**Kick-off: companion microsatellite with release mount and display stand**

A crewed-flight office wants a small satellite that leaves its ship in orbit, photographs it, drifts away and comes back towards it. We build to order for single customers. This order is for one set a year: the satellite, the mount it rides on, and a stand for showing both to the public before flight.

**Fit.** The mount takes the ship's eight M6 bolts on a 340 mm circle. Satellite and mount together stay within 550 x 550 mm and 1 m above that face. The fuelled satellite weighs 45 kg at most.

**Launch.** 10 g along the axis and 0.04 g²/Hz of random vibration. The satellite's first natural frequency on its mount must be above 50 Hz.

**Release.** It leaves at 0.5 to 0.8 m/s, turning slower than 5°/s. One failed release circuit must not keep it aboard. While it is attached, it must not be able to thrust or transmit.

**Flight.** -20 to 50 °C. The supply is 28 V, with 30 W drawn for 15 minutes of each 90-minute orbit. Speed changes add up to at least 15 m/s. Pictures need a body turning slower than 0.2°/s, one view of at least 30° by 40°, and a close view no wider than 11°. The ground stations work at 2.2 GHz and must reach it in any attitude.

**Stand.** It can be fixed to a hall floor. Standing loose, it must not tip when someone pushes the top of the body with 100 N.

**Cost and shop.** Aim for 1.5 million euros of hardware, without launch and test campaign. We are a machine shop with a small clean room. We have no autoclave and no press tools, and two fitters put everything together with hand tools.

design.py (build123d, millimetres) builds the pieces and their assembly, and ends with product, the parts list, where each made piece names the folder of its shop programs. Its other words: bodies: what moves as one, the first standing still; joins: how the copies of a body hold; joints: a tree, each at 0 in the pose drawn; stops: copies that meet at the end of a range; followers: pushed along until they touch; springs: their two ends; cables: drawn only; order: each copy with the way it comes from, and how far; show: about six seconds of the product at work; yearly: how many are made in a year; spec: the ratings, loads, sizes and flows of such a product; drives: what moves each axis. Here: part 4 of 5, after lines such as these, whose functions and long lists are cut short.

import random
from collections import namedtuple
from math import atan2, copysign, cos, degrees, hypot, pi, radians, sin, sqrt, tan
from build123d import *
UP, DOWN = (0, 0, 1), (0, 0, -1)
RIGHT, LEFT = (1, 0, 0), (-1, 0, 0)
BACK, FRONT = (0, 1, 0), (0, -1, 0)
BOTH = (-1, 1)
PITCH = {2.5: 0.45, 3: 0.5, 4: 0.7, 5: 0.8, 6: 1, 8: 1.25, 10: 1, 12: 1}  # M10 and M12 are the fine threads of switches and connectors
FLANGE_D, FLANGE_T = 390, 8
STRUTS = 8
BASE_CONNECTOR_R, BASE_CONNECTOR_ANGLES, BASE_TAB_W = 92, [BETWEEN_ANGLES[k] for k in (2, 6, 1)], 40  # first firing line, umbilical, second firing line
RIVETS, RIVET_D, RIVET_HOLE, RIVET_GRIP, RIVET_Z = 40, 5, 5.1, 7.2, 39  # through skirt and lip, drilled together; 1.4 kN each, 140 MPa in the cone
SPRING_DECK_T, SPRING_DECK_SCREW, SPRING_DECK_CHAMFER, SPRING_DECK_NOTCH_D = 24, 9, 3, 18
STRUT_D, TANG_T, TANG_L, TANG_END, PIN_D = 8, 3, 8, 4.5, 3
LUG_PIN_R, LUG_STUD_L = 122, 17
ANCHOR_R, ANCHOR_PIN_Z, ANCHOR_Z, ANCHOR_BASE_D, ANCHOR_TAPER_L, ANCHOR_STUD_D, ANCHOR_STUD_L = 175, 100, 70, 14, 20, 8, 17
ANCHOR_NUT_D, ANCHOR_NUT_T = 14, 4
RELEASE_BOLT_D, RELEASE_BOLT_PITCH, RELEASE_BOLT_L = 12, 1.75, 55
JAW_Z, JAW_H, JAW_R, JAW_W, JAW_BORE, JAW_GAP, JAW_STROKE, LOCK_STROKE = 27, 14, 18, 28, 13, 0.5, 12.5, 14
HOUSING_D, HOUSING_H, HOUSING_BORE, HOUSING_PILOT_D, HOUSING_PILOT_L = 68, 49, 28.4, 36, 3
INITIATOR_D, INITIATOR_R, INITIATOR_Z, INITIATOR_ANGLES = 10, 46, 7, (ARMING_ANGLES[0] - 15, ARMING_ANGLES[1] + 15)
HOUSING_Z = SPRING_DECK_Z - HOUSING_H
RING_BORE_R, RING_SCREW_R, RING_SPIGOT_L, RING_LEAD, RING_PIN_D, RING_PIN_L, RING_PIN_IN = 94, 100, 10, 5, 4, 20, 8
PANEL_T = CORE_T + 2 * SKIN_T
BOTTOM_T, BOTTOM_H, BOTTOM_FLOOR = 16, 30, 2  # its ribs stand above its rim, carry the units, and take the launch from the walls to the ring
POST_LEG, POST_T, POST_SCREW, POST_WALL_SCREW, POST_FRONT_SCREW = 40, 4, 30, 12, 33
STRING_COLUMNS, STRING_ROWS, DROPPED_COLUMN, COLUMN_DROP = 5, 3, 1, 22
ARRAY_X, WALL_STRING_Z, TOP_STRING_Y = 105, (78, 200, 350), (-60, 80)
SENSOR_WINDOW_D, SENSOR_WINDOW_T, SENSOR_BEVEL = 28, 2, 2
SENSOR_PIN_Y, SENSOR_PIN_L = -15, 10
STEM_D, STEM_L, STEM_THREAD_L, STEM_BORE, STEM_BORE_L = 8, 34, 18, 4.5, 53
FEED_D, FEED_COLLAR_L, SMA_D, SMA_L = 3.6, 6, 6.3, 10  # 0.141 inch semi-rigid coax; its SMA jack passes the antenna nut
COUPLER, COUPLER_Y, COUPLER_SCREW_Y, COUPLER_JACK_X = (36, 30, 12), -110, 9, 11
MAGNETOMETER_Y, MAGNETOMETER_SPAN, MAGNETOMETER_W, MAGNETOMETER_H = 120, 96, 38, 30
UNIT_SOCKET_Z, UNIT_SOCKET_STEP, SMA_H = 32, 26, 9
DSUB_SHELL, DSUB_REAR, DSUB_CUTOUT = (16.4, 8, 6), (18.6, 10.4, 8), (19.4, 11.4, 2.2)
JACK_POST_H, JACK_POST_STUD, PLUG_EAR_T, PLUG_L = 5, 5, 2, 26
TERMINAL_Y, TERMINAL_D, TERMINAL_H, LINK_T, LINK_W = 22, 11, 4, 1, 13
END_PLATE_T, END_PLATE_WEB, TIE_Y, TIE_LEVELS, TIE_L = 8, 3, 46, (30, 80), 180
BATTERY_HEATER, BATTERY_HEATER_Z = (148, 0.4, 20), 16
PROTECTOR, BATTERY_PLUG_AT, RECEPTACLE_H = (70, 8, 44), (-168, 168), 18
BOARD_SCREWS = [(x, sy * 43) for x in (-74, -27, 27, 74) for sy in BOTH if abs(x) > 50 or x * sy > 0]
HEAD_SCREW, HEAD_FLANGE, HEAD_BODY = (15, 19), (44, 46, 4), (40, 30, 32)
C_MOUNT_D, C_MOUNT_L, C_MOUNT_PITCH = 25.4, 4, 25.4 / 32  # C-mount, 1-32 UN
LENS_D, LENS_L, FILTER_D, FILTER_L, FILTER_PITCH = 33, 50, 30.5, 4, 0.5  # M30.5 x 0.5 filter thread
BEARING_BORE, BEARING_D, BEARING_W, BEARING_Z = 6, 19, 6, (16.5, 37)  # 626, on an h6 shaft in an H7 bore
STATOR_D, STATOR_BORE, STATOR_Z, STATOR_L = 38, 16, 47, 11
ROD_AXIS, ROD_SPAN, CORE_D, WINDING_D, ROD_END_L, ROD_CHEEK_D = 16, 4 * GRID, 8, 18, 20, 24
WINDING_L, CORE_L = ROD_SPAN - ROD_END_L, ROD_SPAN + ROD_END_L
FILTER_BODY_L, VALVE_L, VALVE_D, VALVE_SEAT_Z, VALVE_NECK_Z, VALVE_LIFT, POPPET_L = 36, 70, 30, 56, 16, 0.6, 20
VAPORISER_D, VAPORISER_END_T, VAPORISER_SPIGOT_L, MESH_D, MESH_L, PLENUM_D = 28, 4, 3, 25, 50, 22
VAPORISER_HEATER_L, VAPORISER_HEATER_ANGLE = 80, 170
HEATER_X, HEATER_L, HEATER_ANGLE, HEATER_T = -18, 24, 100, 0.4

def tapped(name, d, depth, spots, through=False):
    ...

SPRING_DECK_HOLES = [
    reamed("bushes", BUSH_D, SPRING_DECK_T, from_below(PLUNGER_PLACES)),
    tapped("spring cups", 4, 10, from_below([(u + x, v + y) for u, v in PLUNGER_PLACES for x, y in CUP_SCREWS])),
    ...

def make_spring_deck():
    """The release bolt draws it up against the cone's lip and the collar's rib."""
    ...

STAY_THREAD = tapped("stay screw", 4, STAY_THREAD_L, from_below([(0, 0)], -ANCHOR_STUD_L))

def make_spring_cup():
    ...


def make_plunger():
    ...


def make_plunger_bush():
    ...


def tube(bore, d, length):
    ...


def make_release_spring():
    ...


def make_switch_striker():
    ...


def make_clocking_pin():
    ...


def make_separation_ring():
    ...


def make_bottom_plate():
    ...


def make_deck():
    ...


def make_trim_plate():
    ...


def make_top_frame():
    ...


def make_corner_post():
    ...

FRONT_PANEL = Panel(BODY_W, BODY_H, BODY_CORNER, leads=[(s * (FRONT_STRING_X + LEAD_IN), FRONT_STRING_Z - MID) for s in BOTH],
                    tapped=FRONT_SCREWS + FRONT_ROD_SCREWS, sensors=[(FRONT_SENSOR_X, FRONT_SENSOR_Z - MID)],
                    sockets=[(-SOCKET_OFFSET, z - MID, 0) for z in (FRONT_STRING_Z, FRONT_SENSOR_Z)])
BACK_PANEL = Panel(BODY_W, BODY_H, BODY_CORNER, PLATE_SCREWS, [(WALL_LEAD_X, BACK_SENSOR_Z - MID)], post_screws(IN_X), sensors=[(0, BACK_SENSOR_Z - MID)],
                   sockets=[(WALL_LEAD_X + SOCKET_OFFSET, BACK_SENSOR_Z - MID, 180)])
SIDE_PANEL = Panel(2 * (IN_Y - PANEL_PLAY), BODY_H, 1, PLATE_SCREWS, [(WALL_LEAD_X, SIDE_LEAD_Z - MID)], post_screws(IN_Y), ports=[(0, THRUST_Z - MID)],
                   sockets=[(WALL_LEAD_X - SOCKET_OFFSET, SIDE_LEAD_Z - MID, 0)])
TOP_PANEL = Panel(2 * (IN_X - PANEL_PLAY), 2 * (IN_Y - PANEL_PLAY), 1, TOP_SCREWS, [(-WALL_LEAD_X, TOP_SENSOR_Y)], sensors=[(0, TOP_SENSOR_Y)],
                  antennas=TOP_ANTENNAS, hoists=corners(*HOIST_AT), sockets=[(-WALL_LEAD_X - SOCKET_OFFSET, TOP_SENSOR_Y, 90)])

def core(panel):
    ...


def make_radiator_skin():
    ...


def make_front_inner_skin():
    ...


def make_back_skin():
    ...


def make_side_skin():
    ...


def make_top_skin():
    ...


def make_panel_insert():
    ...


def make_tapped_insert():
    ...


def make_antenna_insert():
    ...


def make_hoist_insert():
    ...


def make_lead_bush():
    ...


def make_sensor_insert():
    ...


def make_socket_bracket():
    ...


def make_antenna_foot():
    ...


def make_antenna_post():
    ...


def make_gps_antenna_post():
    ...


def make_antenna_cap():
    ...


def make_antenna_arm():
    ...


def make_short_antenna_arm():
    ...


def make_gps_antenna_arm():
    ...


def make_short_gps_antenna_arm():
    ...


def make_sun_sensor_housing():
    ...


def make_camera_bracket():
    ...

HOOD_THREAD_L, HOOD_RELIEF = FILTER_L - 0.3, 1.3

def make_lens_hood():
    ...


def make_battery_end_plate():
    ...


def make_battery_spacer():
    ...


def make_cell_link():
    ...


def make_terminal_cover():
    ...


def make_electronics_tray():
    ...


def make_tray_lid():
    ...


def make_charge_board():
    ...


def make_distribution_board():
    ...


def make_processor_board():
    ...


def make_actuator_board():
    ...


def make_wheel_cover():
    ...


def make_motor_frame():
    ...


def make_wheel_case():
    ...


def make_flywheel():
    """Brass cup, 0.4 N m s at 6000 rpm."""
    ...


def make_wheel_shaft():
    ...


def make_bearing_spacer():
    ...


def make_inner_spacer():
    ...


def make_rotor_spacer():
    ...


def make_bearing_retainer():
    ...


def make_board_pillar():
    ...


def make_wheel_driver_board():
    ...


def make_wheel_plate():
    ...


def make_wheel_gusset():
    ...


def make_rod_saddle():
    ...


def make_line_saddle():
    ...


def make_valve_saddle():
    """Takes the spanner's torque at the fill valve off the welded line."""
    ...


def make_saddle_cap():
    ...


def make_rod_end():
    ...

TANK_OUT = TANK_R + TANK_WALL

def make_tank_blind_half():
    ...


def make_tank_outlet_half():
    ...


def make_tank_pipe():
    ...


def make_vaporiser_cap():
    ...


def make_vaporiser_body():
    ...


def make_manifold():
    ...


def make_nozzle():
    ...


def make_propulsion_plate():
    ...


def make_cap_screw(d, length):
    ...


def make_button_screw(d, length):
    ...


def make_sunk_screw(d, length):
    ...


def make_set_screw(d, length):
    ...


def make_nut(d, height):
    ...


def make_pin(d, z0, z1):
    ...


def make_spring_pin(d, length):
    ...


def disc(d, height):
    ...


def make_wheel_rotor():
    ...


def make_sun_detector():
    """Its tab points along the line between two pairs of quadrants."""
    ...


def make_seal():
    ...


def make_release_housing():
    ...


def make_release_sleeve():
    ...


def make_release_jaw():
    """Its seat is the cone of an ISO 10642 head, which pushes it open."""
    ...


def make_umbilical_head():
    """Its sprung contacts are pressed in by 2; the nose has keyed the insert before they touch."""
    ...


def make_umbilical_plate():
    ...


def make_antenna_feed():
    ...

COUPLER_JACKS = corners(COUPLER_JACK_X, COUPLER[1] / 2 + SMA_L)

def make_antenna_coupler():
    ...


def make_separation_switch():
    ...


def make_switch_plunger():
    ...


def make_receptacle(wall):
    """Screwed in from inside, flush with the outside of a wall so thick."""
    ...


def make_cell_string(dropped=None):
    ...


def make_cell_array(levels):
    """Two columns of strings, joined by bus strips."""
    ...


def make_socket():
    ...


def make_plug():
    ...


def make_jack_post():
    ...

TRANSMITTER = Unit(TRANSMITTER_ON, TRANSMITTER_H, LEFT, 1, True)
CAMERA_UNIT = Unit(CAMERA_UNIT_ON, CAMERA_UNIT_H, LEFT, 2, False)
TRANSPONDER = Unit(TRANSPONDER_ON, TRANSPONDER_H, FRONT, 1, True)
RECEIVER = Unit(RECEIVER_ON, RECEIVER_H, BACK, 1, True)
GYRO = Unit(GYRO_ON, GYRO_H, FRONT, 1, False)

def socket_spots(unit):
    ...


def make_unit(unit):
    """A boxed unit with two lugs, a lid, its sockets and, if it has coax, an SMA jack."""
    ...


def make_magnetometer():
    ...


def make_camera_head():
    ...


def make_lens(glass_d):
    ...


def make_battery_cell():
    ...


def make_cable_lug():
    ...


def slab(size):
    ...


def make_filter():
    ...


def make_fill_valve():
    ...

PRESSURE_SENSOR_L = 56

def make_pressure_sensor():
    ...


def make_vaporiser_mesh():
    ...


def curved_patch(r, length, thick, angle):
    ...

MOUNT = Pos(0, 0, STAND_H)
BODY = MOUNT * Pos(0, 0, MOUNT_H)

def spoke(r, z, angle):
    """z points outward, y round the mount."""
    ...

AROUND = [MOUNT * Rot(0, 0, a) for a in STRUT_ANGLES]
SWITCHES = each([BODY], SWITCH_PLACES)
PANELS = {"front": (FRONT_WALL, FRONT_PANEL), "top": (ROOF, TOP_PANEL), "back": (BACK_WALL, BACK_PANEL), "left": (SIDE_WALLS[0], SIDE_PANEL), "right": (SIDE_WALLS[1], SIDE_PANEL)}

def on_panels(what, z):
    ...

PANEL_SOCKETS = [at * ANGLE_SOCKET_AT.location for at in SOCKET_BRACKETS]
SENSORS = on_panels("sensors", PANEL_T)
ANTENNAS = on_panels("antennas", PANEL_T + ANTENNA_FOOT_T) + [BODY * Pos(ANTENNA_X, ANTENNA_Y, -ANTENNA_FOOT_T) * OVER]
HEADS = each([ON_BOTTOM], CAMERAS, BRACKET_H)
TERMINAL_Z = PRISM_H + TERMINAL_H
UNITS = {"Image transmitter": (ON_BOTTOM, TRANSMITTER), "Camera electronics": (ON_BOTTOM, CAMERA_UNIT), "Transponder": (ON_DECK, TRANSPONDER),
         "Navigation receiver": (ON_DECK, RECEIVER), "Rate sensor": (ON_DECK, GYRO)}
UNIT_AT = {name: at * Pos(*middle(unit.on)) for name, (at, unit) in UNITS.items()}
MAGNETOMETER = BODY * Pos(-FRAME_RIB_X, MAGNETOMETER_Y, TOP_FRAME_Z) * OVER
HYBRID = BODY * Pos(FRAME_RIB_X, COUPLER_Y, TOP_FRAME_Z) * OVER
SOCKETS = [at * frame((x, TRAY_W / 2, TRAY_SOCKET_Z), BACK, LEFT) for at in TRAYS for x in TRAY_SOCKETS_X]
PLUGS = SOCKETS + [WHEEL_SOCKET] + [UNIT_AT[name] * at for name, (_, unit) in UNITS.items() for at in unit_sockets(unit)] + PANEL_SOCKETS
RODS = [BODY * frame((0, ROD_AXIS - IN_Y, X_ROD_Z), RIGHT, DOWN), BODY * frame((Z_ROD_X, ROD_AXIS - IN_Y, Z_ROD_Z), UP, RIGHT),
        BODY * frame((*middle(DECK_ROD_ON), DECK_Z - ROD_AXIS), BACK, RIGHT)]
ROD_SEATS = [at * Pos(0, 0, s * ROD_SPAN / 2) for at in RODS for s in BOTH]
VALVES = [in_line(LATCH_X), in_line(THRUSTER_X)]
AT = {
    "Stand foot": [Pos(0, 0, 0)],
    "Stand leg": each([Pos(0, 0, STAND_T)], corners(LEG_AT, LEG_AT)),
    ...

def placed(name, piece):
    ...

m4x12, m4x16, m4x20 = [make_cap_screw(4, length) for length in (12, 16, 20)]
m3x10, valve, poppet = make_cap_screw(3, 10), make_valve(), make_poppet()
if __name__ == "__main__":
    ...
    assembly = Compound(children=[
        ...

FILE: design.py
        *placed("Spring deck", make_spring_deck()),  # Spring deck
        *placed("Plunger bush", make_plunger_bush()),  # Plunger bush
        *placed("Plunger", make_plunger()),  # Plunger
        *placed("Release spring", make_release_spring()),  # Release spring
        *placed("Spring cup", make_spring_cup()),  # Spring cup
        *placed("Cup screw", m4x12),  # Cup screw
        *placed("Release housing", make_release_housing()),  # Release housing
        *placed("Release sleeve", make_release_sleeve()),  # Release sleeve
        *placed("Release jaw", make_release_jaw()),  # Release jaw
        *placed("Housing screw", make_cap_screw(5, 16)),  # Housing screw
        *placed("Switch striker", make_switch_striker()),  # Switch striker
        *placed("Clocking pin", make_clocking_pin()),  # Clocking pin
        *placed("Spring deck screw", make_cap_screw(5, 30)),  # Spring deck screw
        *placed("Umbilical head", make_umbilical_head()),  # Umbilical head
        *placed("Umbilical head screw", m3x10),  # Umbilical head screw
        *placed("Bottom plate", make_bottom_plate()),  # Bottom plate
        *placed("Release bolt", make_sunk_screw(RELEASE_BOLT_D, RELEASE_BOLT_L)),  # Release bolt
        *placed("Separation ring", make_separation_ring()),  # Separation ring
        *placed("Ring pin", make_spring_pin(RING_PIN_D, RING_PIN_L)),  # Ring pin
        *placed("Ring screw", make_cap_screw(6, 30)),  # Ring screw
        *placed("Umbilical plate", make_umbilical_plate()),  # Umbilical plate
        *placed("Umbilical plate screw", m3x10),  # Umbilical plate screw
        *placed("Separation switch", make_separation_switch()),  # Separation switch
        *placed("Switch plunger", make_switch_plunger()),  # Switch plunger
        *placed("Battery plug", make_receptacle(BOTTOM_T)),  # Battery plug
        *placed("Deck", make_deck()),  # Deck
        *placed("Trim plate", make_trim_plate()),  # Trim plate
        *placed("Trim screw", make_cap_screw(5, 40)),  # Trim screw
        *placed("Top frame", make_top_frame()),  # Top frame
        *placed("Corner post", make_corner_post()),  # Corner post
        *placed("Post screw", make_sunk_screw(4, 12)),  # Post screw
        *placed("Radiator skin", make_radiator_skin()),  # Radiator skin
        *placed("Front inner skin", make_front_inner_skin()),  # Front inner skin
        *placed("Back skin", make_back_skin()),  # Back skin
        *placed("Side skin", make_side_skin()),  # Side skin
        *placed("Top skin", make_top_skin()),  # Top skin
        *placed("Front core", core(FRONT_PANEL)),  # Front core
        *placed("Back core", core(BACK_PANEL)),  # Back core
        *placed("Side core", core(SIDE_PANEL)),  # Side core
        *placed("Top core", core(TOP_PANEL)),  # Top core
        *placed("Panel insert", make_panel_insert()),  # Panel insert
        *placed("Tapped insert", make_tapped_insert()),  # Tapped insert
        *placed("Sensor insert", make_sensor_insert()),  # Sensor insert
        *placed("Antenna insert", make_antenna_insert()),  # Antenna insert
        *placed("Hoist insert", make_hoist_insert()),  # Hoist insert
        *placed("Socket bracket", make_socket_bracket()),  # Socket bracket
        *placed("Lead bush", make_lead_bush()),  # Lead bush
        *placed("Wall screw", make_button_screw(4, 20)),  # Wall screw
        *placed("Corner screw", make_button_screw(4, 16)),  # Corner screw
        *placed("Front panel screw", m4x12),  # Front panel screw
        *placed("Left solar string", make_cell_string(DROPPED_COLUMN)),  # Left solar string
        *placed("Right solar string", make_cell_string()),  # Right solar string
        *placed("Wall solar array", make_cell_array(WALL_STRING_Z)),  # Wall solar array
        *placed("Top solar array", make_cell_array(TOP_STRING_Y)),  # Top solar array
        *placed("Sun sensor housing", make_sun_sensor_housing()),  # Sun sensor housing
        *placed("Sun sensor window", disc(SENSOR_WINDOW_D, SENSOR_WINDOW_T)),  # Sun sensor window
        *placed("Sun detector", make_sun_detector()),  # Sun detector
        *placed("Sun sensor pin", make_spring_pin(PIN_D, SENSOR_PIN_L)),  # Sun sensor pin
        *placed("Sun sensor screw", make_button_screw(3, 10)),  # Sun sensor screw
        *placed("Antenna foot", make_antenna_foot()),  # Antenna foot
        *placed("GPS antenna post", make_gps_antenna_post()),  # GPS antenna post
        *placed("Antenna post", make_antenna_post()),  # Antenna post
        *placed("GPS antenna feed", make_antenna_feed()),  # GPS antenna feed
        *placed("Antenna feed", make_antenna_feed()),  # Antenna feed
        *placed("Antenna cap", make_antenna_cap()),  # Antenna cap
        *placed("GPS antenna arm", make_gps_antenna_arm()),  # GPS antenna arm
        *placed("Short GPS antenna arm", make_short_gps_antenna_arm()),  # Short GPS antenna arm
        *placed("Antenna arm", make_antenna_arm()),  # Antenna arm
        *placed("Short antenna arm", make_short_antenna_arm()),  # Short antenna arm
        *placed("Antenna nut", make_nut(8, 6.8)),  # Antenna nut
        *placed("Antenna coupler", make_antenna_coupler()),  # Antenna coupler
        *placed("Coupler screw", m4x20),  # Coupler screw
        *placed("Camera bracket", make_camera_bracket()),  # Camera bracket
        *placed("Camera head", make_camera_head()),  # Camera head
        *placed("Camera screw", m3x10),  # Camera screw
        *placed("Wide lens", make_lens(24)),  # Wide lens
        *placed("Narrow lens", make_lens(20)),  # Narrow lens
        *placed("Lens hood", make_lens_hood()),  # Lens hood
        *placed("Battery cell", make_battery_cell()),  # Battery cell
        *placed("Battery end plate", make_battery_end_plate()),  # Battery end plate
        *placed("Tie rod", make_pin(4, -TIE_L, 0)),  # Tie rod
        *placed("Tie nut", make_nut(4, 3.2)),  # Tie nut
        *placed("Cell link", make_cell_link()),  # Cell link
        *placed("Cable lug", make_cable_lug()),  # Cable lug
        *placed("Terminal screw", make_cap_screw(4, 8)),  # Terminal screw
        *placed("Terminal cover", make_terminal_cover()),  # Terminal cover
        *placed("Terminal cover screw", make_cap_screw(3, 20)),  # Terminal cover screw
        *placed("Battery protector", slab(PROTECTOR)),  # Battery protector
        *placed("Battery heater", slab(BATTERY_HEATER)),  # Battery heater
        *placed("Battery spacer", make_battery_spacer()),  # Battery spacer
        *placed("Battery screw", m4x16),  # Battery screw
        *placed("Electronics tray", make_electronics_tray()),  # Electronics tray
        *placed("Charge board", make_charge_board()),  # Charge board
        *placed("Distribution board", make_distribution_board()),  # Distribution board
        *placed("Processor board", make_processor_board()),  # Processor board
        *placed("Actuator board", make_actuator_board()),  # Actuator board
        *placed("Board screw", make_cap_screw(3, 8)),  # Board screw
        *placed("Tray lid", make_tray_lid()),  # Tray lid
        *placed("Stack bolt", make_cap_screw(4, 75)),  # Stack bolt
        *placed("Socket", make_socket()),  # Socket
        *placed("Wheel socket", make_socket()),  # Wheel socket
        *placed("Jack post", make_jack_post()),  # Jack post
        *placed("Plug", make_plug()),  # Plug
        *placed("Jack screw", make_cap_screw(3, 6)),  # Jack screw
        *placed("Image transmitter", make_unit(TRANSMITTER)),  # Image transmitter
        *placed("Camera electronics", make_unit(CAMERA_UNIT)),  # Camera electronics
        *placed("Transponder", make_unit(TRANSPONDER)),  # Transponder
        *placed("Navigation receiver", make_unit(RECEIVER)),  # Navigation receiver
        *placed("Rate sensor", make_unit(GYRO)),  # Rate sensor
        *placed("Magnetometer", make_magnetometer()),  # Magnetometer
        *placed("Floor unit screw", m4x12),  # Floor unit screw
        *placed("Deck unit screw", m4x12),  # Deck unit screw
        *placed("Magnetometer screw", m4x12),  # Magnetometer screw
        *placed("Wheel gusset", make_wheel_gusset()),  # Wheel gusset
        *placed("Gusset screw", m4x20),  # Gusset screw
        *placed("Wheel plate", make_wheel_plate()),  # Wheel plate
        *placed("Wheel plate screw", m4x20),  # Wheel plate screw
        *placed("Wheel mounting screw", m4x16),  # Wheel mounting screw
        *placed("Wheel cover", make_wheel_cover()),  # Wheel cover
        *placed("Motor frame", make_motor_frame()),  # Motor frame
        *placed("Wheel case", make_wheel_case()),  # Wheel case
        *placed("Flywheel", make_flywheel()),  # Flywheel
        *placed("Wheel shaft", make_wheel_shaft()),  # Wheel shaft
        *placed("Wheel seal", make_seal()),  # Wheel seal
        *placed("Case screw", m4x16),  # Case screw
        *placed("Flywheel set screw", make_set_screw(3, 6)),  # Flywheel set screw
        *placed("Bearing outer ring", tube(10.2, BEARING_D, BEARING_W)),  # Bearing outer ring
        *placed("Bearing inner ring", tube(BEARING_BORE, 10.2, BEARING_W)),  # Bearing inner ring
        *placed("Bearing spacer", make_bearing_spacer()),  # Bearing spacer
        *placed("Inner spacer", make_inner_spacer()),  # Inner spacer
        *placed("Bearing retainer", make_bearing_retainer()),  # Bearing retainer
        *placed("Retainer screw", make_sunk_screw(3, 8)),  # Retainer screw
        *placed("Rotor spacer", make_rotor_spacer()),  # Rotor spacer
        *placed("Wheel stator", tube(STATOR_BORE, STATOR_D, STATOR_L)),  # Wheel stator
        *placed("Wheel rotor", make_wheel_rotor()),  # Wheel rotor
        *placed("Rotor nut", make_nut(5, 4.7)),  # Rotor nut
        *placed("Board pillar", make_board_pillar()),  # Board pillar
        *placed("Wheel driver board", make_wheel_driver_board()),  # Wheel driver board
        *placed("Pillar screw", make_cap_screw(3, 30)),  # Pillar screw
        *placed("Rod core", make_pin(CORE_D, -CORE_L / 2, CORE_L / 2)),  # Rod core
        *placed("Torque rod winding", tube(CORE_D + 0.1, WINDING_D, WINDING_L)),  # Torque rod winding
        *placed("Rod end", make_rod_end()),  # Rod end
        *placed("Rod saddle", make_rod_saddle()),  # Rod saddle
        *placed("Saddle cap", make_saddle_cap()),  # Saddle cap
        *placed("Rod clamp screw", make_cap_screw(4, 35)),  # Rod clamp screw
        *placed("Propulsion plate", make_propulsion_plate()),  # Propulsion plate
        *placed("Propulsion screw", m4x20),  # Propulsion screw
        *placed("Line saddle", make_line_saddle()),  # Line saddle
        *placed("Saddle screw", make_sunk_screw(4, 20)),  # Saddle screw
        *placed("Valve saddle", make_valve_saddle()),  # Valve saddle
        *placed("Valve saddle screw", make_cap_screw(4, 25)),  # Valve saddle screw
        *placed("Line clamp screw", m4x20),  # Line clamp screw
        *placed("Tank outlet half", make_tank_outlet_half()),  # Tank outlet half
        *placed("Tank blind half", make_tank_blind_half()),  # Tank blind half
        *placed("Tank pipe", make_tank_pipe()),  # Tank pipe
        *placed("Tank heater", curved_patch(TANK_OUT, HEATER_L, HEATER_T, HEATER_ANGLE)),  # Tank heater
        *placed("Tank thermistor", curved_patch(TANK_OUT, 10, 4, 10)),  # Tank thermistor
        *placed("Manifold", make_manifold()),  # Manifold
        *placed("Fill valve", make_fill_valve()),  # Fill valve
        *placed("Pressure sensor", make_pressure_sensor()),  # Pressure sensor
        *placed("Propellant filter", make_filter()),  # Propellant filter
        *placed("Latch valve", valve),  # Latch valve
        *placed("Latch valve poppet", poppet),  # Latch valve poppet
        *placed("Vaporiser cap", make_vaporiser_cap()),  # Vaporiser cap
        *placed("Vaporiser mesh", make_vaporiser_mesh()),  # Vaporiser mesh
        *placed("Vaporiser body", make_vaporiser_body()),  # Vaporiser body
        *placed("Vaporiser heater", curved_patch(VAPORISER_D / 2, VAPORISER_HEATER_L, HEATER_T, VAPORISER_HEATER_ANGLE)),  # Vaporiser heater
        *placed("Thruster valve", valve),  # Thruster valve
        *placed("Thruster valve poppet", poppet),  # Thruster valve poppet
        *placed("Nozzle", make_nozzle()),  # Nozzle
    ])


# ---------------------------------------------------------------- product

def copies(name, *numbers):
    return [f"{name}-{n}" for n in numbers or range(1, len(AT[name]) + 1)]


def nth(name, k, size):
    """The k-th set of so many copies."""
    return copies(name, *range(k * size + 1, (k + 1) * size + 1))


def place_of(copy):
    name, _, number = copy.rpartition("-")
    return AT[name][int(number) - 1]


def point(at, x=0, y=0, z=0):
    return [round(v, 3) for v in (at * Pos(x, y, z)).position]


def heading(at, way=UP):
    return [round(v, 6) for v in (at * Pos(*way)).position - at.position]


def put(names, way=UP, travel=60, **more):
    return [{"put": names.split(",") if isinstance(names, str) else names, "from": list(way), "travel": travel, **more}]


def along_axes(names, travel=30, way=UP):
    """Each copy comes in along its own axis; those that come the same way share a step."""
    steps = {}
    for name in names:
        steps.setdefault(tuple(heading(place_of(name), way)), []).append(name)
    return [step for way, some in steps.items() for step in put(some, way, travel)]


def by_the_side(names, travel):
    """Each copy is carried in by the frame's open side, past the corner post, and driven along its own axis."""
    return [{"put": [name], "path": [[travel * v for v in heading(place_of(name))], [0, POST_LEG, 0], [copysign(60, place_of(name).position.X), 0, 0]]} for name in names]


def group(name, first, *steps):
    return [{"group": name, "steps": [{"put": first.split(",")}] + [s for some in steps for s in some]}]


def one_by_one(names, way, travel=60):
    return [step for name in names for step in put([name], way, travel)]


def jack_posts(*numbers):
    """Two jack posts hold each socket."""
    return along_axes([s for n in numbers for s in nth("Jack post", n - 1, 2)], 12)


def plugged(*numbers):
    """Each plug is screwed to its jack posts."""
    return along_axes(copies("Plug", *numbers), 15) + along_axes([s for n in numbers for s in nth("Jack screw", n - 1, 2)], 20)


def own(name, side):
    """The copies that lie in one panel."""
    at, panel = PANELS[side]
    inside = lambda p: abs(p.X) < panel.width / 2 and abs(p.Y) < panel.height / 2 and -0.1 < p.Z < PANEL_T + 0.1
    return [c for c in copies(name) if inside((at.inverse() * place_of(c)).position)]


LAYERS = {"front": ("Front inner skin-1", "Front core-1", "Radiator skin-1", ["Left solar string-1", "Right solar string-1"]),
          "top": ("Top skin-1", "Top core-1", "Top skin-2", ["Top solar array-1"]),
          "back": ("Back skin-1", "Back core-1", "Back skin-2", ["Wall solar array-1"]),
          "left": ("Side skin-1", "Side core-1", "Side skin-2", ["Wall solar array-2"]),
          "right": ("Side skin-3", "Side core-2", "Side skin-4", ["Wall solar array-3"])}
INSERTS = {side: [c for name in ("Panel insert", "Tapped insert", "Sensor insert", "Antenna insert", "Hoist insert") for c in own(name, side)] for side in PANELS}
FIRST_PANEL_PLUG = len(PLUGS) - len(PANEL_SOCKETS) + 1
ANTENNA_POSTS = copies("GPS antenna post") + copies("Antenna post")
ANTENNA_FEEDS = copies("GPS antenna feed") + copies("Antenna feed")
ANTENNA_ARMS = [copies("Short GPS antenna arm") + copies("GPS antenna arm")] + [nth("Short antenna arm", k, 2) + nth("Antenna arm", k, 2) for k in (0, 1)]


def panel_steps(side, *more):
    (inner, honeycomb, outer, cells), out = LAYERS[side], heading(PANELS[side][0])
    steps = put([honeycomb], out) + put(INSERTS[side], out, 15) + put([outer], out) + along_axes(own("Lead bush", side), 15, DOWN) + put(cells, out, 10)
    for housing in own("Sun sensor housing", side):
        n = int(housing[-1])
        steps += group(f"sun sensor {n}", housing, along_axes(copies("Sun detector", n) + copies("Sun sensor pin", n), 15, DOWN),
                       put(copies("Sun sensor window", n), out, 10))
        steps += put(f"@sun sensor {n}", out, 20) + put(nth("Sun sensor screw", n - 1, 4), out, 15)
    for bracket in own("Socket bracket", side):
        k = copies("Socket bracket").index(bracket)
        number = FIRST_PANEL_PLUG + k
        steps += group(f"panel socket {k + 1}", bracket, along_axes(copies("Socket", len(SOCKETS) + k + 1), 15), jack_posts(number))
        steps += put(f"@panel socket {k + 1}", heading(PANELS[side][0], DOWN), 10) + plugged(number)  # the loom's tail reaches the panel as it lies beside the body
    return group(f"{side} panel", inner, steps, *more)


def rod_steps(k):
    out = heading(RODS[k], BACK)
    winding = put(copies("Torque rod winding", k + 1), heading(RODS[k]), 220, in_place="wound")
    return (group(f"rod {k + 1}", f"Rod core-{k + 1}", along_axes(nth("Rod end", k, 2)), winding) + put(nth("Rod saddle", k, 2), out, 20)
            + put(f"@rod {k + 1}", out, 30) + put(nth("Saddle cap", k, 2), out, 20) + put(nth("Rod clamp screw", k, 4), out, 37))


def antenna_steps(k):
    out, back = heading(ANTENNAS[k]), heading(ANTENNAS[k], DOWN)
    wires = [step for arm in ANTENNA_ARMS[k] for step in put([arm], out, 70, in_place="opened")]  # sprung into their two holes
    nut = by_the_side(copies("Antenna nut", k + 1), 25) if out[2] > 0 else put(f"Antenna nut-{k + 1}", back, 25)
    return (group(f"antenna {k + 1}", ANTENNA_POSTS[k], put(ANTENNA_FEEDS[k], back, 110), wires, put(f"Antenna cap-{k + 1}", out, 10))
            + put(f"Antenna foot-{k + 1}", out, 10) + put(f"@antenna {k + 1}", out, 50) + nut)


def stack_steps(k, boards):
    steps = []
    for n, board in zip((2 * k, 2 * k + 1), boards):
        steps += group(f"tray {n + 1}", f"Electronics tray-{n + 1}", put(board + "-1"), put(nth("Board screw", n, len(BOARD_SCREWS)), UP, 30),
                       along_axes(nth("Socket", n, 3), 15), jack_posts(*range(3 * n + 1, 3 * n + 4))) + put(f"@tray {n + 1}")
    return steps + put(f"Tray lid-{k + 1}") + put(nth("Stack bolt", k, 4), UP, 80)


def release_steps():
    steps = put(copies("Plunger bush"), DOWN, 30) + put("Umbilical head-1") + put(copies("Umbilical head screw"))
    steps += put(["Release housing-1", "Release sleeve-1", *copies("Release jaw")], DOWN) + along_axes(copies("Housing screw"), 65)
    steps += put(copies("Switch striker") + copies("Clocking pin")) + along_axes(copies("Spring deck screw"), 65)
    steps += put(copies("Plunger"), DOWN, 140) + put(copies("Release spring"), DOWN, 60) + put(copies("Spring cup"), DOWN, 120) + along_axes(copies("Cup screw"), 15)
    return group("release", "Spring deck-1", steps)


def strut_steps(k):
    anchor = group(f"anchor {k + 1}", f"Strut anchor-{k + 1}", put(f"Anchor nut-{k + 1}", DOWN, 30)) + put(f"@anchor {k + 1}", UP, 25)
    return anchor + put(f"Strut-{k + 1}", heading(AROUND[k], RIGHT), 20) + along_axes(copies("Strut pin", k + 1, STRUTS + k + 1), 12, DOWN)


MOUNT_STEPS = (
    release_steps()
    + group("cone", "Cone-1", put("Collar-1"), along_axes(copies("Strut lug")), along_axes(copies("Lug nut"), 10),
            put("@release", DOWN, 360), along_axes(copies("Collar screw")), along_axes(copies("Arming plug")))
    + group("mount", "Base flange-1", put("Firing connector-1,Firing connector-2,Service connector-1"), put("@cone"), along_axes(copies("Cone rivet"), 20),
            put("Blanket-1", BACK, 170), put("Blanket-2", FRONT, 170), put(copies("Strut foot")), put(copies("Foot screw"), UP, 15),
            *[strut_steps(k) for k in range(STRUTS)], put(copies("Stay screw"), DOWN, 65)))

WHEEL_STEPS = group(
    "wheel", "Motor frame-1",
    put("Bearing outer ring-1,Bearing inner ring-1", FRONT), put("Wheel shaft-1", BACK), put("Bearing spacer-1,Inner spacer-1", FRONT),
    put("Bearing outer ring-2,Bearing inner ring-2", FRONT), put("Bearing retainer-1", FRONT), put(copies("Retainer screw"), FRONT), put("Wheel stator-1", FRONT),
    put("Rotor spacer-1", FRONT), put("Wheel rotor-1", FRONT), put("Rotor nut-1", FRONT), put("Flywheel-1", BACK), along_axes(copies("Flywheel set screw"), 10),
    put(copies("Board pillar"), FRONT), put("Wheel driver board-1", FRONT), put(copies("Pillar screw"), FRONT),
    put("Wheel seal-1", BACK), put("Wheel seal-2", FRONT), put("Wheel cover-1", BACK), put("Wheel case-1", FRONT), put(copies("Case screw"), FRONT),
    put("Wheel socket-1", FRONT), jack_posts(13))

TANK_STEPS = [group(f"tank {n}", f"Tank outlet half-{n}", put(f"Tank blind half-{n}", LEFT), put(f"Tank pipe-{n}", RIGHT, 20)) + put(f"@tank {n}", way, 20)
              for n, way in ((1, FRONT), (2, BACK))]
LINE_CAPS = copies("Saddle cap")[len(ROD_SEATS):]
PROPULSION_STEPS = (
    group("vaporiser", "Vaporiser body-1", put("Vaporiser mesh-1", RIGHT), put("Vaporiser cap-1", RIGHT))
    + group("line", "Manifold-1", put("Propellant filter-1", LEFT), put("Fill valve-1", RIGHT), put("Pressure sensor-1", DOWN),
          put("Latch valve-1,Latch valve poppet-1", LEFT), put("@vaporiser", LEFT), put("Thruster valve-1,Thruster valve poppet-1", LEFT), put("Nozzle-1", LEFT),
          *TANK_STEPS, put(copies("Tank heater") + copies("Tank thermistor") + copies("Vaporiser heater"), DOWN))
    + group("propulsion", "Propulsion plate-1", put(copies("Line saddle"), DOWN), put(copies("Saddle screw")), put("@line", DOWN, 80),
            put(LINE_CAPS[:-1], DOWN), put(copies("Line clamp screw")[:-2], DOWN)))

BATTERY_STEPS = group(
    "battery", "Battery end plate-1", one_by_one(copies("Battery cell"), RIGHT), put("Battery end plate-2", RIGHT), put("Battery protector-1,Battery heater-1", BACK),
    put(copies("Tie rod"), RIGHT, 190), along_axes(copies("Tie nut"), 10), put(copies("Cell link") + copies("Cable lug")), put(copies("Terminal screw")),
    put("Terminal cover-1"), put(copies("Terminal cover screw")))

DECK_STEPS = group(
    "deck", "Deck-1", rod_steps(2), put("Valve saddle-1", DOWN), put(copies("Valve saddle screw")), put("@propulsion", DOWN), put(copies("Propulsion screw")),
    put(LINE_CAPS[-1:], DOWN), put(copies("Line clamp screw")[-2:], DOWN), one_by_one(copies("Trim plate"), UP), put(copies("Trim screw")),
    stack_steps(1, ("Processor board", "Actuator board")), put(copies("Wheel gusset")), along_axes(copies("Gusset screw")),
    put("Wheel plate-1", UP, 140), put(copies("Wheel plate screw"), FRONT, 25), put("@wheel", FRONT, 20), put(copies("Wheel mounting screw"), BACK),
    put("Transponder-1,Navigation receiver-1,Rate sensor-1"), put(copies("Deck unit screw"), UP, 15), jack_posts(17, 18, 19))

SATELLITE_STEPS = group(
    "satellite", "Bottom plate-1", put("Separation ring-1", DOWN), put(copies("Ring pin")), put(copies("Ring screw")),
    *[put(f"Separation switch-{n},Switch plunger-{n}") for n in (1, 2)], put("Battery plug-1,Umbilical plate-1"), put(copies("Umbilical plate screw")),
    put(["Camera bracket-1", *copies("Battery spacer")]), put("@battery"), put("Image transmitter-1,Camera electronics-1"),
    put(copies("Floor unit screw") + copies("Battery screw"), UP, 20),
    put(copies("Camera head")), put(copies("Camera screw")), put("Wide lens-1,Narrow lens-1", DOWN), put(copies("Lens hood"), DOWN),
    stack_steps(0, ("Charge board", "Distribution board")), jack_posts(14, 15, 16), antenna_steps(2), plugged(*range(1, 7), 14, 15, 16),
    put(copies("Corner post")), along_axes([s for k, s in enumerate(copies("Post screw")) if k % 3 == 0], 15),
    put("@deck", UP, 320), along_axes([s for k, s in enumerate(copies("Post screw")) if k % 3 == 1], 15), plugged(*range(7, 14), 17, 18, 19),
    group("top frame", "Top frame-1", put("Magnetometer-1,Antenna coupler-1", DOWN), along_axes(copies("Magnetometer screw") + copies("Coupler screw"))),
    put("@top frame"), along_axes([s for k, s in enumerate(copies("Post screw")) if k % 3 == 2], 15),
    panel_steps("front", rod_steps(0), rod_steps(1)), put("@front panel", FRONT), by_the_side(copies("Front panel screw"), 20),
    panel_steps("top"), put("@top panel"), along_axes(own("Wall screw", "top")), antenna_steps(0), antenna_steps(1),
    *[panel_steps(side) + put(f"@{side} panel", heading(PANELS[side][0])) + along_axes(own("Wall screw", side) + own("Corner screw", side))
      for side in ("left", "right", "back")])

# The satellite is lowered by its four lifting threads. A long key tightens the release bolt up the cone's axis; for flight, before the flange goes on the ship.
ORDER = ([{"put": ["Stand foot-1"]}] + put(copies("Stand leg")) + put("Stand ring-1") + MOUNT_STEPS + put("@mount") + put(copies("Host bolt"), UP, 20)
         + WHEEL_STEPS + PROPULSION_STEPS + BATTERY_STEPS + DECK_STEPS + SATELLITE_STEPS + put("@satellite", UP, 120) + put("Release bolt-1", DOWN, 90))


def joined(how, these, those):
    """Each of these with its counterpart; the shorter list is shared out evenly."""
    these, those = [copies(x) if isinstance(x, str) else x for x in (these, those)]
    return [[c, those[k * len(those) // len(these)], how] for k, c in enumerate(these)]


SENSOR_BUSHES = copies("Lead bush")[-len(SENSORS):]
JOINS = (
    joined("weld", "Stand leg", "Stand foot") + joined("weld", "Stand leg", "Stand ring")  # fillet welds
    + joined("glue", "Blanket", "Cone") + [["Blanket-1", "Blanket-2", "sew"]]  # bonded hook-and-loop patches at the cuff; the seams are laced
    + joined("glue", "Collar", "Cone")  # structural epoxy, besides the screws
    + joined("press", "Ring pin", "Bottom plate") + joined("press", "Ring pin", "Separation ring")
    + joined("press", "Strut pin", copies("Strut lug") + copies("Strut anchor")) + joined("press", "Plunger bush", "Spring deck")
    + [[c, inner, "glue"] for side, (inner, honeycomb, _, _) in LAYERS.items() for c in (honeycomb, *INSERTS[side])]
    + [[c, outer, "glue"] for side, (_, honeycomb, outer, cells) in LAYERS.items() for c in (honeycomb, *INSERTS[side], *cells)]  # cells over polyimide film
    + [[bush, LAYERS[side][1], "glue"] for side in PANELS for bush in own("Lead bush", side) if bush not in SENSOR_BUSHES]
    + joined("glue", SENSOR_BUSHES, "Sensor insert")
    + joined("glue", "Sun sensor window", "Sun sensor housing") + joined("glue", "Sun detector", "Sun sensor housing") + joined("press", "Sun sensor pin", "Sun sensor housing")
    + [[bracket, LAYERS[side][0], "glue"] for side in PANELS for bracket in own("Socket bracket", side)]
    + joined("solder", sum(ANTENNA_ARMS, []), ANTENNA_POSTS) + joined("glue", "Antenna cap", ANTENNA_POSTS)
    + joined("solder", ANTENNA_FEEDS, ANTENNA_POSTS)  # at the stem; at the top its shield goes to one half of the post, its core to the other
    + joined("glue", ["Battery end plate-1", *copies("Battery cell")], [*copies("Battery cell"), "Battery end plate-2"])  # over polyimide film
    + joined("glue", "Battery protector", ["Battery cell-4"]) + joined("glue", "Battery cell", "Battery heater")
    + joined("glue", "Wheel stator", "Motor frame") + joined("glue", "Wheel rotor", "Wheel shaft") + joined("glue", "Wheel socket", "Wheel case")  # the socket is potted
    + joined("glue", "Flywheel", "Wheel shaft")  # retaining compound, besides the set screw
    + joined("glue", "Torque rod winding", "Rod core") + joined("glue", "Rod end", "Rod core")  # potted
    + joined("clamp", LINE_CAPS, copies("Tank blind half") + copies("Tank outlet half") + ["Propellant filter-1", "Latch valve-1", "Thruster valve-1", "Fill valve-1"])
    + joined("weld", "Tank blind half", "Tank outlet half")  # electron beam
    + joined("weld", "Tank pipe", "Tank outlet half") + joined("weld", [*copies("Tank pipe"), "Fill valve-1", "Pressure sensor-1", "Propellant filter-1"], "Manifold")  # TIG
    + joined("weld", ["Propellant filter-1", "Vaporiser cap-1"], "Latch valve") + joined("weld", ["Vaporiser body-1", "Nozzle-1"], "Thruster valve")
    + joined("press", "Vaporiser mesh", "Vaporiser body") + joined("weld", "Vaporiser cap", "Vaporiser body") + joined("glue", "Vaporiser heater", "Vaporiser body")
    + joined("glue", "Tank heater", "Tank blind half") + joined("glue", "Tank thermistor", "Tank outlet half"))

AL, HARD_AL, SHEET_AL, TITANIUM, STEEL = "aluminium 6061-T6", "aluminium 7075-T6", "aluminium 5052-H32", "titanium grade 2", "mild steel S235"
GOLD, AMBER, BARE, BLACK, GILT = "#b98430 anodised aluminium", "#c9952f anodised aluminium", "aluminium", "black anodised aluminium", "#a8862e brass"
OLIVE, STAND_GREY, CELL_BLUE = "#57502e anodised aluminium", "#26262c paint", "#141c5c plastic"


def thread(male, d, pitch, z0, z1, x=0, y=0):
    return {"male": male, "d": d, "pitch": pitch, "from": [x, y, z0], "to": [x, y, z1]}


def tapped_in(table):
    return [{"male": False, "d": h.d, "pitch": PITCH[h.d], "from": list(p), "to": list(Vector(p) + Vector(way) * h.depth)}
            for h in table if h.kind == "tap" for p, way in h.spots]


def made(name, material, finish, **more):
    return {name: {"folder": name.lower().replace(" ", "_"), "material": material, "finish": finish, **more}}

def bought(names, what, finish=None, grams=None, **more):
    given = {key: value for key, value in dict(finish=finish, grams=grams, **more).items() if value is not None}
    return {name: {"bought": what, **given} for name in names.split(",")}


def locked(names, what, finish=None):
    """Every screw and nut is set with thread lock, against the shaking of the launch."""
    return bought(names, what + " thread lock", finish)


def boxed(name, what, grams):
    return bought(name, what, BLACK, grams, material="aluminium", threads=tapped_in([tapped("jack posts", 3, 6, socket_spots(UNITS[name][1]))]))


HOLD_DOWN = ("pyrotechnic hold-down release actuator for an M12 countersunk bolt, self-aligning jaws with dry film, preload strain gauge, holds 80 kN, "
             "sleeve 20 kN, two initiators 28 V 5 A")
SWITCH = "separation plunger switch M10x1, normally closed, 3 mm travel, 28 V 2 A"
LATCH = "latching solenoid valve for ammonia with back-pressure relief at 0.3 MPa, 2.4 MPa, 28 V 0.5 A"
THRUSTER = "spring-closed solenoid thruster valve for ammonia, 2.4 MPa, 28 V 0.3 A"
MOTOR = "frameless brushless motor 38 x 11 with three Hall sensors as encoder, 28 V 1 A, 0.02 N m, 2 A peak, 6000 rpm"
CELLS_OF = "triple-junction GaAs solar cells with cover glass, 34 V 0.2 A a string, "
HONEYCOMB = "aluminium honeycomb core 9 mm with film adhesive, cut to size, "

PIECES = {
    **made("Stand foot", STEEL, STAND_GREY), **made("Stand leg", STEEL, STAND_GREY), **made("Stand ring", STEEL, STAND_GREY),
    **made("Base flange", AL, GOLD), **made("Cone", SHEET_AL, GOLD), **made("Collar", AL, GOLD),
    **made("Blanket", "fabric", "chrome"),
    **made("Strut", HARD_AL, OLIVE), **made("Strut foot", AL, GOLD),
    **made("Strut lug", HARD_AL, GOLD, threads=[thread(True, 5, 0.8, -LUG_STUD_L, -6)]),
    **made("Strut anchor", HARD_AL, OLIVE, threads=[thread(True, ANCHOR_STUD_D, PITCH[ANCHOR_STUD_D], -ANCHOR_STUD_L, -3), *tapped_in([STAY_THREAD])]),
    **made("Spring deck", AL, GOLD, threads=tapped_in(SPRING_DECK_HOLES)), **made("Spring cup", AL, "dark grey anodised aluminium"),
    **made("Plunger", HARD_AL, "dark grey anodised aluminium"), **made("Plunger bush", "phosphor bronze", "bronze"),
    **made("Release spring", "stainless spring steel 301", "stainless steel"), **made("Clocking pin", "stainless steel 303", "stainless steel"),
    **made("Battery spacer", "phenolic laminate", "#7a4a22 plastic"), **made("Trim plate", "brass C260", "brass"), **made("Valve saddle", "phenolic laminate", "#7a4a22 plastic"),
    **made("Switch striker", AL, GOLD), **made("Socket bracket", AL, BARE), **made("Separation ring", HARD_AL, GOLD),
    **made("Bottom plate", AL, AMBER), **made("Deck", AL, BARE), **made("Top frame", AL, BARE), **made("Corner post", AL, BARE),
    **made("Radiator skin", SHEET_AL, "#e4e2da paint"), **made("Front inner skin", SHEET_AL, BARE),
    **made("Back skin", SHEET_AL, AMBER), **made("Side skin", SHEET_AL, AMBER), **made("Top skin", SHEET_AL, AMBER),
    **made("Panel insert", AL, BARE), **made("Tapped insert", AL, BARE), **made("Sensor insert", AL, BARE), **made("Antenna insert", AL, BARE),
    **made("Hoist insert", AL, BARE), **made("Lead bush", "phenolic laminate", "#7a4a22 plastic"),
    **made("Sun sensor housing", AL, "#4a4530 anodised aluminium"), **made("Antenna foot", AL, "#4a3528 anodised aluminium"),
    **made("Antenna post", "brass C360", GILT), **made("Antenna cap", "PPSU", "#c9a850 plastic"), **made("Antenna arm", "brass C260", GILT),
    **made("Short antenna arm", "brass C260", GILT), **made("GPS antenna post", "brass C360", GILT), **made("GPS antenna arm", "brass C260", GILT),
    **made("Short GPS antenna arm", "brass C260", GILT),
    **made("Camera bracket", AL, BLACK), **made("Lens hood", AL, BLACK, threads=[thread(True, FILTER_D, FILTER_PITCH, HOOD_RELIEF, HOOD_THREAD_L)]),
    **made("Battery end plate", AL, BLACK), **made("Cell link", "copper", "nickel"), **made("Electronics tray", AL, BLACK), **made("Tray lid", AL, BLACK),
    **{k: v for name in ("Charge", "Distribution", "Processor", "Actuator", "Wheel driver") for k, v in made(name + " board", "FR4", "green plastic").items()},
    **made("Wheel gusset", AL, BARE), **made("Wheel plate", AL, BARE), **made("Wheel cover", AL, BARE), **made("Motor frame", AL, BARE), **made("Wheel case", AL, BARE),
    **made("Flywheel", "brass C360", "brass"), **made("Wheel shaft", "stainless steel 303", "stainless steel"), **made("Bearing spacer", "stainless steel 303", "stainless steel"),
    **made("Bearing retainer", AL, BARE), **made("Board pillar", AL, BARE),
    **made("Rod end", "phenolic laminate", "#7a4a22 plastic"),
    **made("Rod saddle", "phenolic laminate", "#7a4a22 plastic"), **made("Line saddle", "phenolic laminate", "#7a4a22 plastic"), **made("Saddle cap", AL, BARE),
    **made("Propulsion plate", AL, BARE), **made("Tank outlet half", TITANIUM, "titanium"), **made("Tank blind half", TITANIUM, "titanium"),
    **made("Tank pipe", TITANIUM, "titanium"), **made("Manifold", TITANIUM, "titanium"), **made("Nozzle", TITANIUM, "titanium"),
    **made("Vaporiser cap", TITANIUM, "titanium"), **made("Vaporiser body", TITANIUM, "titanium"),
    **made("Anchor nut", "stainless steel 303", "stainless steel", threads=[thread(False, ANCHOR_STUD_D, PITCH[ANCHOR_STUD_D], 0, ANCHOR_NUT_T)]),
    **made("Inner spacer", "stainless steel 303", "stainless steel"), **made("Rotor spacer", "stainless steel 303", "stainless steel"),
    **made("Terminal cover", "phenolic laminate", "#7a4a22 plastic"),
    **locked("Host bolt", "ISO4762 M6x16", "blackened steel"), **locked("Collar screw", "ISO7380 M5x20", "blackened steel"), **bought("Cone rivet", f"RIVET {RIVET_D}x{RIVET_GRIP}", BARE),
    **locked("Foot screw,Stay screw", "ISO4762 M4x12", "#8a7a45 steel"), **locked("Release bolt", f"ISO10642 M{RELEASE_BOLT_D}x{RELEASE_BOLT_L}"),
    **locked("Cup screw,Front panel screw,Floor unit screw,Deck unit screw,Magnetometer screw", "ISO4762 M4x12"),
    **locked("Wheel mounting screw,Case screw,Battery screw", "ISO4762 M4x16"), **locked("Gusset screw,Wheel plate screw,Line clamp screw,Propulsion screw,Coupler screw", "ISO4762 M4x20"),
    **locked("Rod clamp screw", "ISO4762 M4x35"), **locked("Stack bolt", "ISO4762 M4x75"), **locked("Terminal screw", "ISO4762 M4x8"),
    **locked("Spring deck screw", "ISO4762 M5x30"), **locked("Housing screw", "ISO4762 M5x16"), **locked("Ring screw", "ISO4762 M6x30"),
    **locked("Valve saddle screw", "ISO4762 M4x25"), **locked("Trim screw", "ISO4762 M5x40"), **locked("Corner screw", "ISO7380 M4x16"),
    **locked("Wall screw", "ISO7380 M4x20"), **locked("Post screw", "ISO10642 M4x12"), **locked("Saddle screw", "ISO10642 M4x20"), **locked("Retainer screw", "ISO10642 M3x8"),
    **locked("Sun sensor screw", "ISO7380 M3x10"), **locked("Camera screw,Umbilical head screw,Umbilical plate screw", "ISO4762 M3x10"),
    **locked("Board screw", "ISO4762 M3x8"), **locked("Terminal cover screw", "ISO4762 M3x20"),
    **locked("Jack screw", "ISO4762 M3x6"), **locked("Pillar screw", "ISO4762 M3x30"), **locked("Flywheel set screw", "ISO4026 M3x6"),
    **locked("Antenna nut", "ISO4032 M8"), **locked("Rotor nut,Lug nut", "ISO4032 M5"), **locked("Tie nut", "ISO4032 M4"),
    **bought("Tie rod", f"ROD M4x{TIE_L}"), **bought("Strut pin,Sun sensor pin", "slotted spring pin 3 x 10 to ISO 8752", "stainless steel", 0.4),
    **bought("Ring pin", "slotted spring pin 4 x 20 to ISO 8752", "stainless steel", 1.3),
    **bought("Bearing outer ring,Bearing inner ring", "BEARING 626"), **bought("Wheel seal", "ORING 100x1.5"),
    **bought("Release housing", HOLD_DOWN, "stainless steel", 730), **bought("Release sleeve", HOLD_DOWN, "steel", 210), **bought("Release jaw", HOLD_DOWN, "steel", 28),
    **bought("Umbilical head", "flanged umbilical connector with keyed nose, 7 sprung contacts, 28 V 3 A", "nickel", 55),
    **bought("Umbilical plate", "flanged umbilical contact plate with keyed floating insert, 7 pads, 28 V 3 A", "nickel", 30),
    **bought("Service connector", "circular receptacle M12x1, 12 pins, 28 V 1.5 A a pin", "nickel", 14, threads=[thread(True, 12, 1, -FLANGE_T, 0)]),
    **bought("Separation switch", SWITCH, "stainless steel", 22, threads=[thread(True, 10, 1, 0, BOTTOM_T)]), **bought("Switch plunger", SWITCH, "steel", 1),
    **bought("Firing connector", "circular receptacle M12x1, 4 pins, 28 V 7.5 A", "nickel", 14, threads=[thread(True, 12, 1, -FLANGE_T, 0)]),
    **bought("Arming plug", "arming plug with receptacle M12x1, 4 pins, 28 V 7.5 A", "red plastic", 18, threads=[thread(True, 12, 1, -9, 0)]),
    **bought("Battery plug", "battery isolating receptacle M12x1 with flush bridging plug, 28 V 10 A", "nickel", 22, threads=[thread(True, 12, 1, -BOTTOM_T, 0)]),
    **bought("Front core", HONEYCOMB + "450 x 450", "#d8d6cc plastic", 230, material="aluminium"), **bought("Back core", HONEYCOMB + "450 x 450", AMBER, 230, material="aluminium"),
    **bought("Side core", HONEYCOMB + "408 x 450", AMBER, 210, material="aluminium"), **bought("Top core", HONEYCOMB + "428 x 408", AMBER, 200, material="aluminium"),
    **bought("Left solar string,Right solar string", CELLS_OF + "1 string", CELL_BLUE, 36), **bought("Wall solar array", CELLS_OF + "6 strings", CELL_BLUE, 220),
    **bought("Top solar array", CELLS_OF + "4 strings", CELL_BLUE, 148),
    **bought("Sun sensor window", "neutral density filter window 28 x 2", "#4d4632 plastic", 3, material="glass"),
    **bought("Sun detector", "quadrant photodiode sun sensor module 20 h6 x 7 with index tab, 5 V", "black plastic", 5),
    **bought("Camera head", "colour CMOS camera head, 2/3 inch, image 8.3 x 6.3, C-mount, 5 V 1.5 W", BLACK, 110, threads=[thread(False, C_MOUNT_D, C_MOUNT_PITCH, 0, C_MOUNT_L + 1)]),
    **{k: v for name, f, grams in (("Wide lens", 10, 115), ("Narrow lens", 50, 105)) for k, v in bought(name, f"C-mount lens {f} mm for 2/3 inch", BLACK, grams, threads=[
        thread(True, C_MOUNT_D, C_MOUNT_PITCH, 0, C_MOUNT_L), thread(False, FILTER_D, FILTER_PITCH, -LENS_L, FILTER_L - LENS_L)]).items()},
    **bought("Battery cell", "prismatic lithium-ion cell 3.7 V 12 Ah", "#3a6ea5 plastic", 370,
             threads=[thread(False, 4, 0.7, TERMINAL_Z, TERMINAL_Z - 9, 0, s * TERMINAL_Y) for s in BOTH]),
    **bought("Battery protector", "battery protection module for 7 cells with balancer and thermistor, 10 A", "green plastic", 40),
    **bought("Battery heater", "polyimide foil heater 28 V 15 W with thermostat 10 C and thermal fuse", "#c8701c plastic", 5),
    **bought("Cable lug", "crimp ring terminal M4, 1.5 mm2", "tin", 2, material="copper"),
    **bought("Socket", "D-sub socket, shell E, 15 pins, one blanked as a key, 3 A a pin", "gold", 9),
    **bought("Plug", "D-sub plug with backshell, shell E, 15 crimp pins, one left out as a key, 3 A a pin", "nickel", 22),
    **bought("Wheel socket", "hermetic D-sub socket, shell E, 15 pins, 3 A a pin", "gold", 12),
    **bought("Jack post", "D-sub jack post M3, 5 long, thread lock", "stainless steel", 0.9,
             threads=[thread(True, 3, 0.5, -JACK_POST_STUD, 0), thread(False, 3, 0.5, JACK_POST_H, 0.4)]),
    **boxed("Image transmitter", "S-band transmitter 768 kbit/s, 28 V 12 W", 950), **boxed("Transponder", "S-band transponder, 28 V 6 W", 1900),
    **boxed("Camera electronics", "two-channel image compression unit, 28 V 5 W", 1050), **boxed("Navigation receiver", "GPS receiver, 5 V 2 W", 520),
    **boxed("Rate sensor", "three-axis fibre-optic rate gyro, 5 V 4 W", 900), **bought("Magnetometer", "three-axis fluxgate magnetometer, 5 V 0.5 W", AMBER, 190),
    **bought("GPS antenna feed", "semi-rigid coax 0.141 inch with SMA jack, 50 ohm", "gold", 8, material="copper"),
    **bought("Antenna feed", "semi-rigid coax 0.141 inch with SMA jack, 50 ohm, its last 24 mm 93 ohm", "gold", 8, material="copper"),
    **bought("Antenna coupler", "3 dB hybrid coupler 2 to 2.3 GHz, four SMA jacks", BARE, 45),
    **bought("Rod core", f"annealed nickel-iron rod (48 % nickel) {CORE_D} x {CORE_L}", "nickel", 87),
    **bought("Wheel stator", MOTOR, "copper", 62), **bought("Wheel rotor", MOTOR, "steel", 16),
    **bought("Torque rod winding", "coil of enamelled copper wire 0.236 mm, 190 ohm, 28 V 0.15 A", "copper", 200),  # bought as wire, and wound on the core
    **bought("Latch valve", LATCH, "titanium", 150, material=TITANIUM), **bought("Latch valve poppet", LATCH, "steel", 8),
    **bought("Thruster valve", THRUSTER, "titanium", 150, material=TITANIUM), **bought("Thruster valve poppet", THRUSTER, "steel", 8),
    **bought("Propellant filter", "in-line filter 10 micron with weld stubs, 2.4 MPa", "titanium", 45, material=TITANIUM),
    **bought("Fill valve", "fill and drain valve with cap and weld stub, 2.4 MPa", "titanium", 70, material=TITANIUM),
    **bought("Pressure sensor", "pressure sensor 0 to 2.5 MPa with weld stub, 5 V", "titanium", 60, material=TITANIUM),
    **bought("Tank heater", "polyimide foil heater 28 V 3 W with thermostat and thermal fuse", "#c8701c plastic", 3),
    **bought("Vaporiser heater", "polyimide foil heater 28 V 15 W with thermostat 50 C and thermal fuse", "#c8701c plastic", 4),
    **bought("Vaporiser mesh", f"knitted stainless steel wire plug {MESH_D} x {MESH_L}", "stainless steel", 70, material="stainless steel 316"),
    **bought("Tank thermistor", "surface thermistor 10 k", "black plastic", 1),
}

MOVING = {"lock": ["Release sleeve-1"], "jaw 1": ["Release jaw-1"], "jaw 2": ["Release jaw-2"], "plunger 1": ["Plunger-1"], "plunger 2": ["Plunger-2"],
          "switch 1": ["Switch plunger-1"], "switch 2": ["Switch plunger-2"], "latch poppet": ["Latch valve poppet-1"], "thruster poppet": ["Thruster valve poppet-1"],
          "rotor": [c for name in ("Flywheel", "Flywheel set screw", "Wheel shaft", "Bearing inner ring", "Inner spacer", "Rotor spacer", "Wheel rotor", "Rotor nut")
                    for c in copies(name)]}
NAMES = list(AT)
STILL = [[c for name in names for c in copies(name) if not any(c in some for some in MOVING.values())]
         for names in (NAMES[:NAMES.index("Bottom plate")], NAMES[NAMES.index("Bottom plate"):])]
UNLOCKED = {"lock": LOCK_STROKE}
JAWS_OPEN = {f"jaw {n}": JAW_STROKE for n in (1, 2)}
BOTH_OPEN = {"latch valve": VALVE_LIFT, "thruster valve": VALVE_LIFT}
DRIFT = 300


def slide(name, on, at, way, limits, moves=None, **more):
    return {"name": name, "type": "slide", "on": on, "moves": moves or name, "at": point(at), "axis": heading(at, way), "range": limits, **more}


# ---------------------------------------------------------------- harness

def end(at, x=0, y=0, z=0, way=UP):
    """Where a cable leaves a part, and which way."""
    return Vector(point(at, x, y, z)), Vector(heading(at, way))


def cable(d, finish, first, bends, last, body="satellite"):
    """Straight runs between bends of three diameters' radius; the bends are placed from the body's underside or the mount's."""
    path = [first[0], *[(BODY if body == "satellite" else MOUNT).position + Vector(p) for p in bends], last[0]]
    through = [first]
    for a, b, c in zip(path, path[1:], path[2:]):
        into, out = (b - a).normalized(), (c - b).normalized()
        reach = 3 * d * tan(radians(into.get_angle(out)) / 2)
        through += [(b - into * reach, into), (b + out * reach, out)]
    through.append((last[0], -last[1]))
    return {"d": d, "finish": finish, "through": [[body, [round(v, 2) for v in p], [round(v, 3) for v in way]] for p, way in through]}


def pair(d, first, bends, last):
    """A lead and its return, side by side in a way of this diameter."""
    def wire(shift, finish):
        ends = [(p + shift - way * shift.dot(way), way) for p, way in (first, last)]
        return cable(d / 2, finish, ends[0], [Vector(p) + shift for p in bends], ends[1])
    return [wire(Vector(1, 1, 1) * (s * 0.18 * d), finish) for s, finish in zip(BOTH, (RETURN, POWER))]


def plug(number, across=0, up=0):
    return end(PLUGS[number - 1], 6 * across, 3 * up, PLUG_L)


def panel_socket(number, across=0, up=0):
    """The back of a panel's socket, by the number of its plug."""
    return end(PLUGS[number - 1], 6 * across, 3 * up, -DSUB_REAR[2], DOWN)


def ribbon(at, first, bends, last):
    """A flat lead inside a box, in the box's own axes."""
    return cable(1.4, SIGNAL, end(at, *first), [Vector(point(at, *p)) - BODY.position for p in bends], end(at, *last))


POWER, RETURN, SIGNAL, COAX, FIRING = "#b8281e rubber", "black rubber", "#e8e8e0 rubber", "#a8703c rubber", "#e0b020 rubber"
CELL_LEADS = [end(at, way=DOWN) for at in on_panels("leads", PANEL_T)]
SUN_LEADS = [end(at, way=DOWN) for at in AT["Sun detector"]]
FEEDS = [end(at, z=-STEM_L - SMA_L, way=DOWN) for at in ANTENNAS]
JACKS = {name: end(UNIT_AT[name], z=unit.height + SMA_H) for name, (_, unit) in UNITS.items() if unit.coax}
HYBRID_JACKS = [end(HYBRID, x, y, COUPLER[2] / 2, BACK if y > 0 else FRONT) for x, y in COUPLER_JACKS]
LUG_ENDS = [end(at, 16, 0, 2.5, RIGHT) for at in AT["Cable lug"]]
TAPS = [end(at, z=LINK_T) for at in AT["Cell link"]]
COILS = [end(at, y=WINDING_D / 2, z=z, way=BACK) for at, z in zip(RODS, (20, 60, -60))]
HEATER_LEADS = [end(at, TANK_OUT + HEATER_T, way=RIGHT) for at in AT["Tank heater"]]
VAPORISER_LEAD = end(AT["Vaporiser heater"][0], VAPORISER_D / 2 + HEATER_T, way=RIGHT)
BATTERY_HEATER_LEAD = end(AT["Battery heater"][0], -40, BATTERY_HEATER[1] / 2, way=BACK)
THERMISTOR_LEADS = [end(at, TANK_OUT + 4, way=RIGHT) for at in AT["Tank thermistor"]]
VALVE_LEADS = [end(at, 0, VALVE_D / 2, 42, BACK) for at in VALVES]
PRESSURE_LEAD = end(AT["Pressure sensor"][0], 9, 0, PRESSURE_SENSOR_L - 10, RIGHT)
MAGNETOMETER_LEAD = end(MAGNETOMETER, z=MAGNETOMETER_H)
CAMERA_LEADS = [end(at, z=HEAD_BODY[2]) for at in HEADS]
SWITCH_LEADS = [end(at, s * 3, 0, BOTTOM_T + 22) for at in SWITCHES for s in BOTH]
PROTECTOR_IN = [end(AT["Battery protector"][0], x, PROTECTOR[1] / 2, 18, BACK) for x in (-30, -20, -12, -4, 4, 12, 20, 30)]  # on its face, clear of the tie rods
PROTECTOR_OUT = [end(AT["Battery protector"][0], s * 20, PROTECTOR[1] / 2, -10, BACK) for s in BOTH]
BATTERY_PLUG_ENDS = [end(AT["Battery plug"][0], s * 2.5, 0, RECEPTACLE_H) for s in BOTH]
ARMING_ENDS = [[end(at, x, y, -9, DOWN) for x, y in ((3, 0), (-2, s * 2.5))] for at, s in zip(AT["Arming plug"], BOTH)]
INITIATOR_LEVEL = HOUSING_Z + INITIATOR_Z
INITIATORS = [end(spoke(INITIATOR_R, INITIATOR_LEVEL, a)) for a in INITIATOR_ANGLES]
GAUGE_LEAD = end(spoke(HOUSING_D / 2, INITIATOR_LEVEL, BASE_CONNECTOR_ANGLES[1]))
FIRING_ENDS = [end(at, z=RECEPTACLE_H) for at in AT["Firing connector"]]
SERVICE_ENDS = [end(AT["Service connector"][0], x, 0, RECEPTACLE_H) for x in (-2, 2.5)]
UMBILICAL_ENDS = [end(AT["Umbilical head"][0], z=-SPRING_DECK_T, way=DOWN), end(AT["Umbilical plate"][0], z=RECEPTACLE_H)]
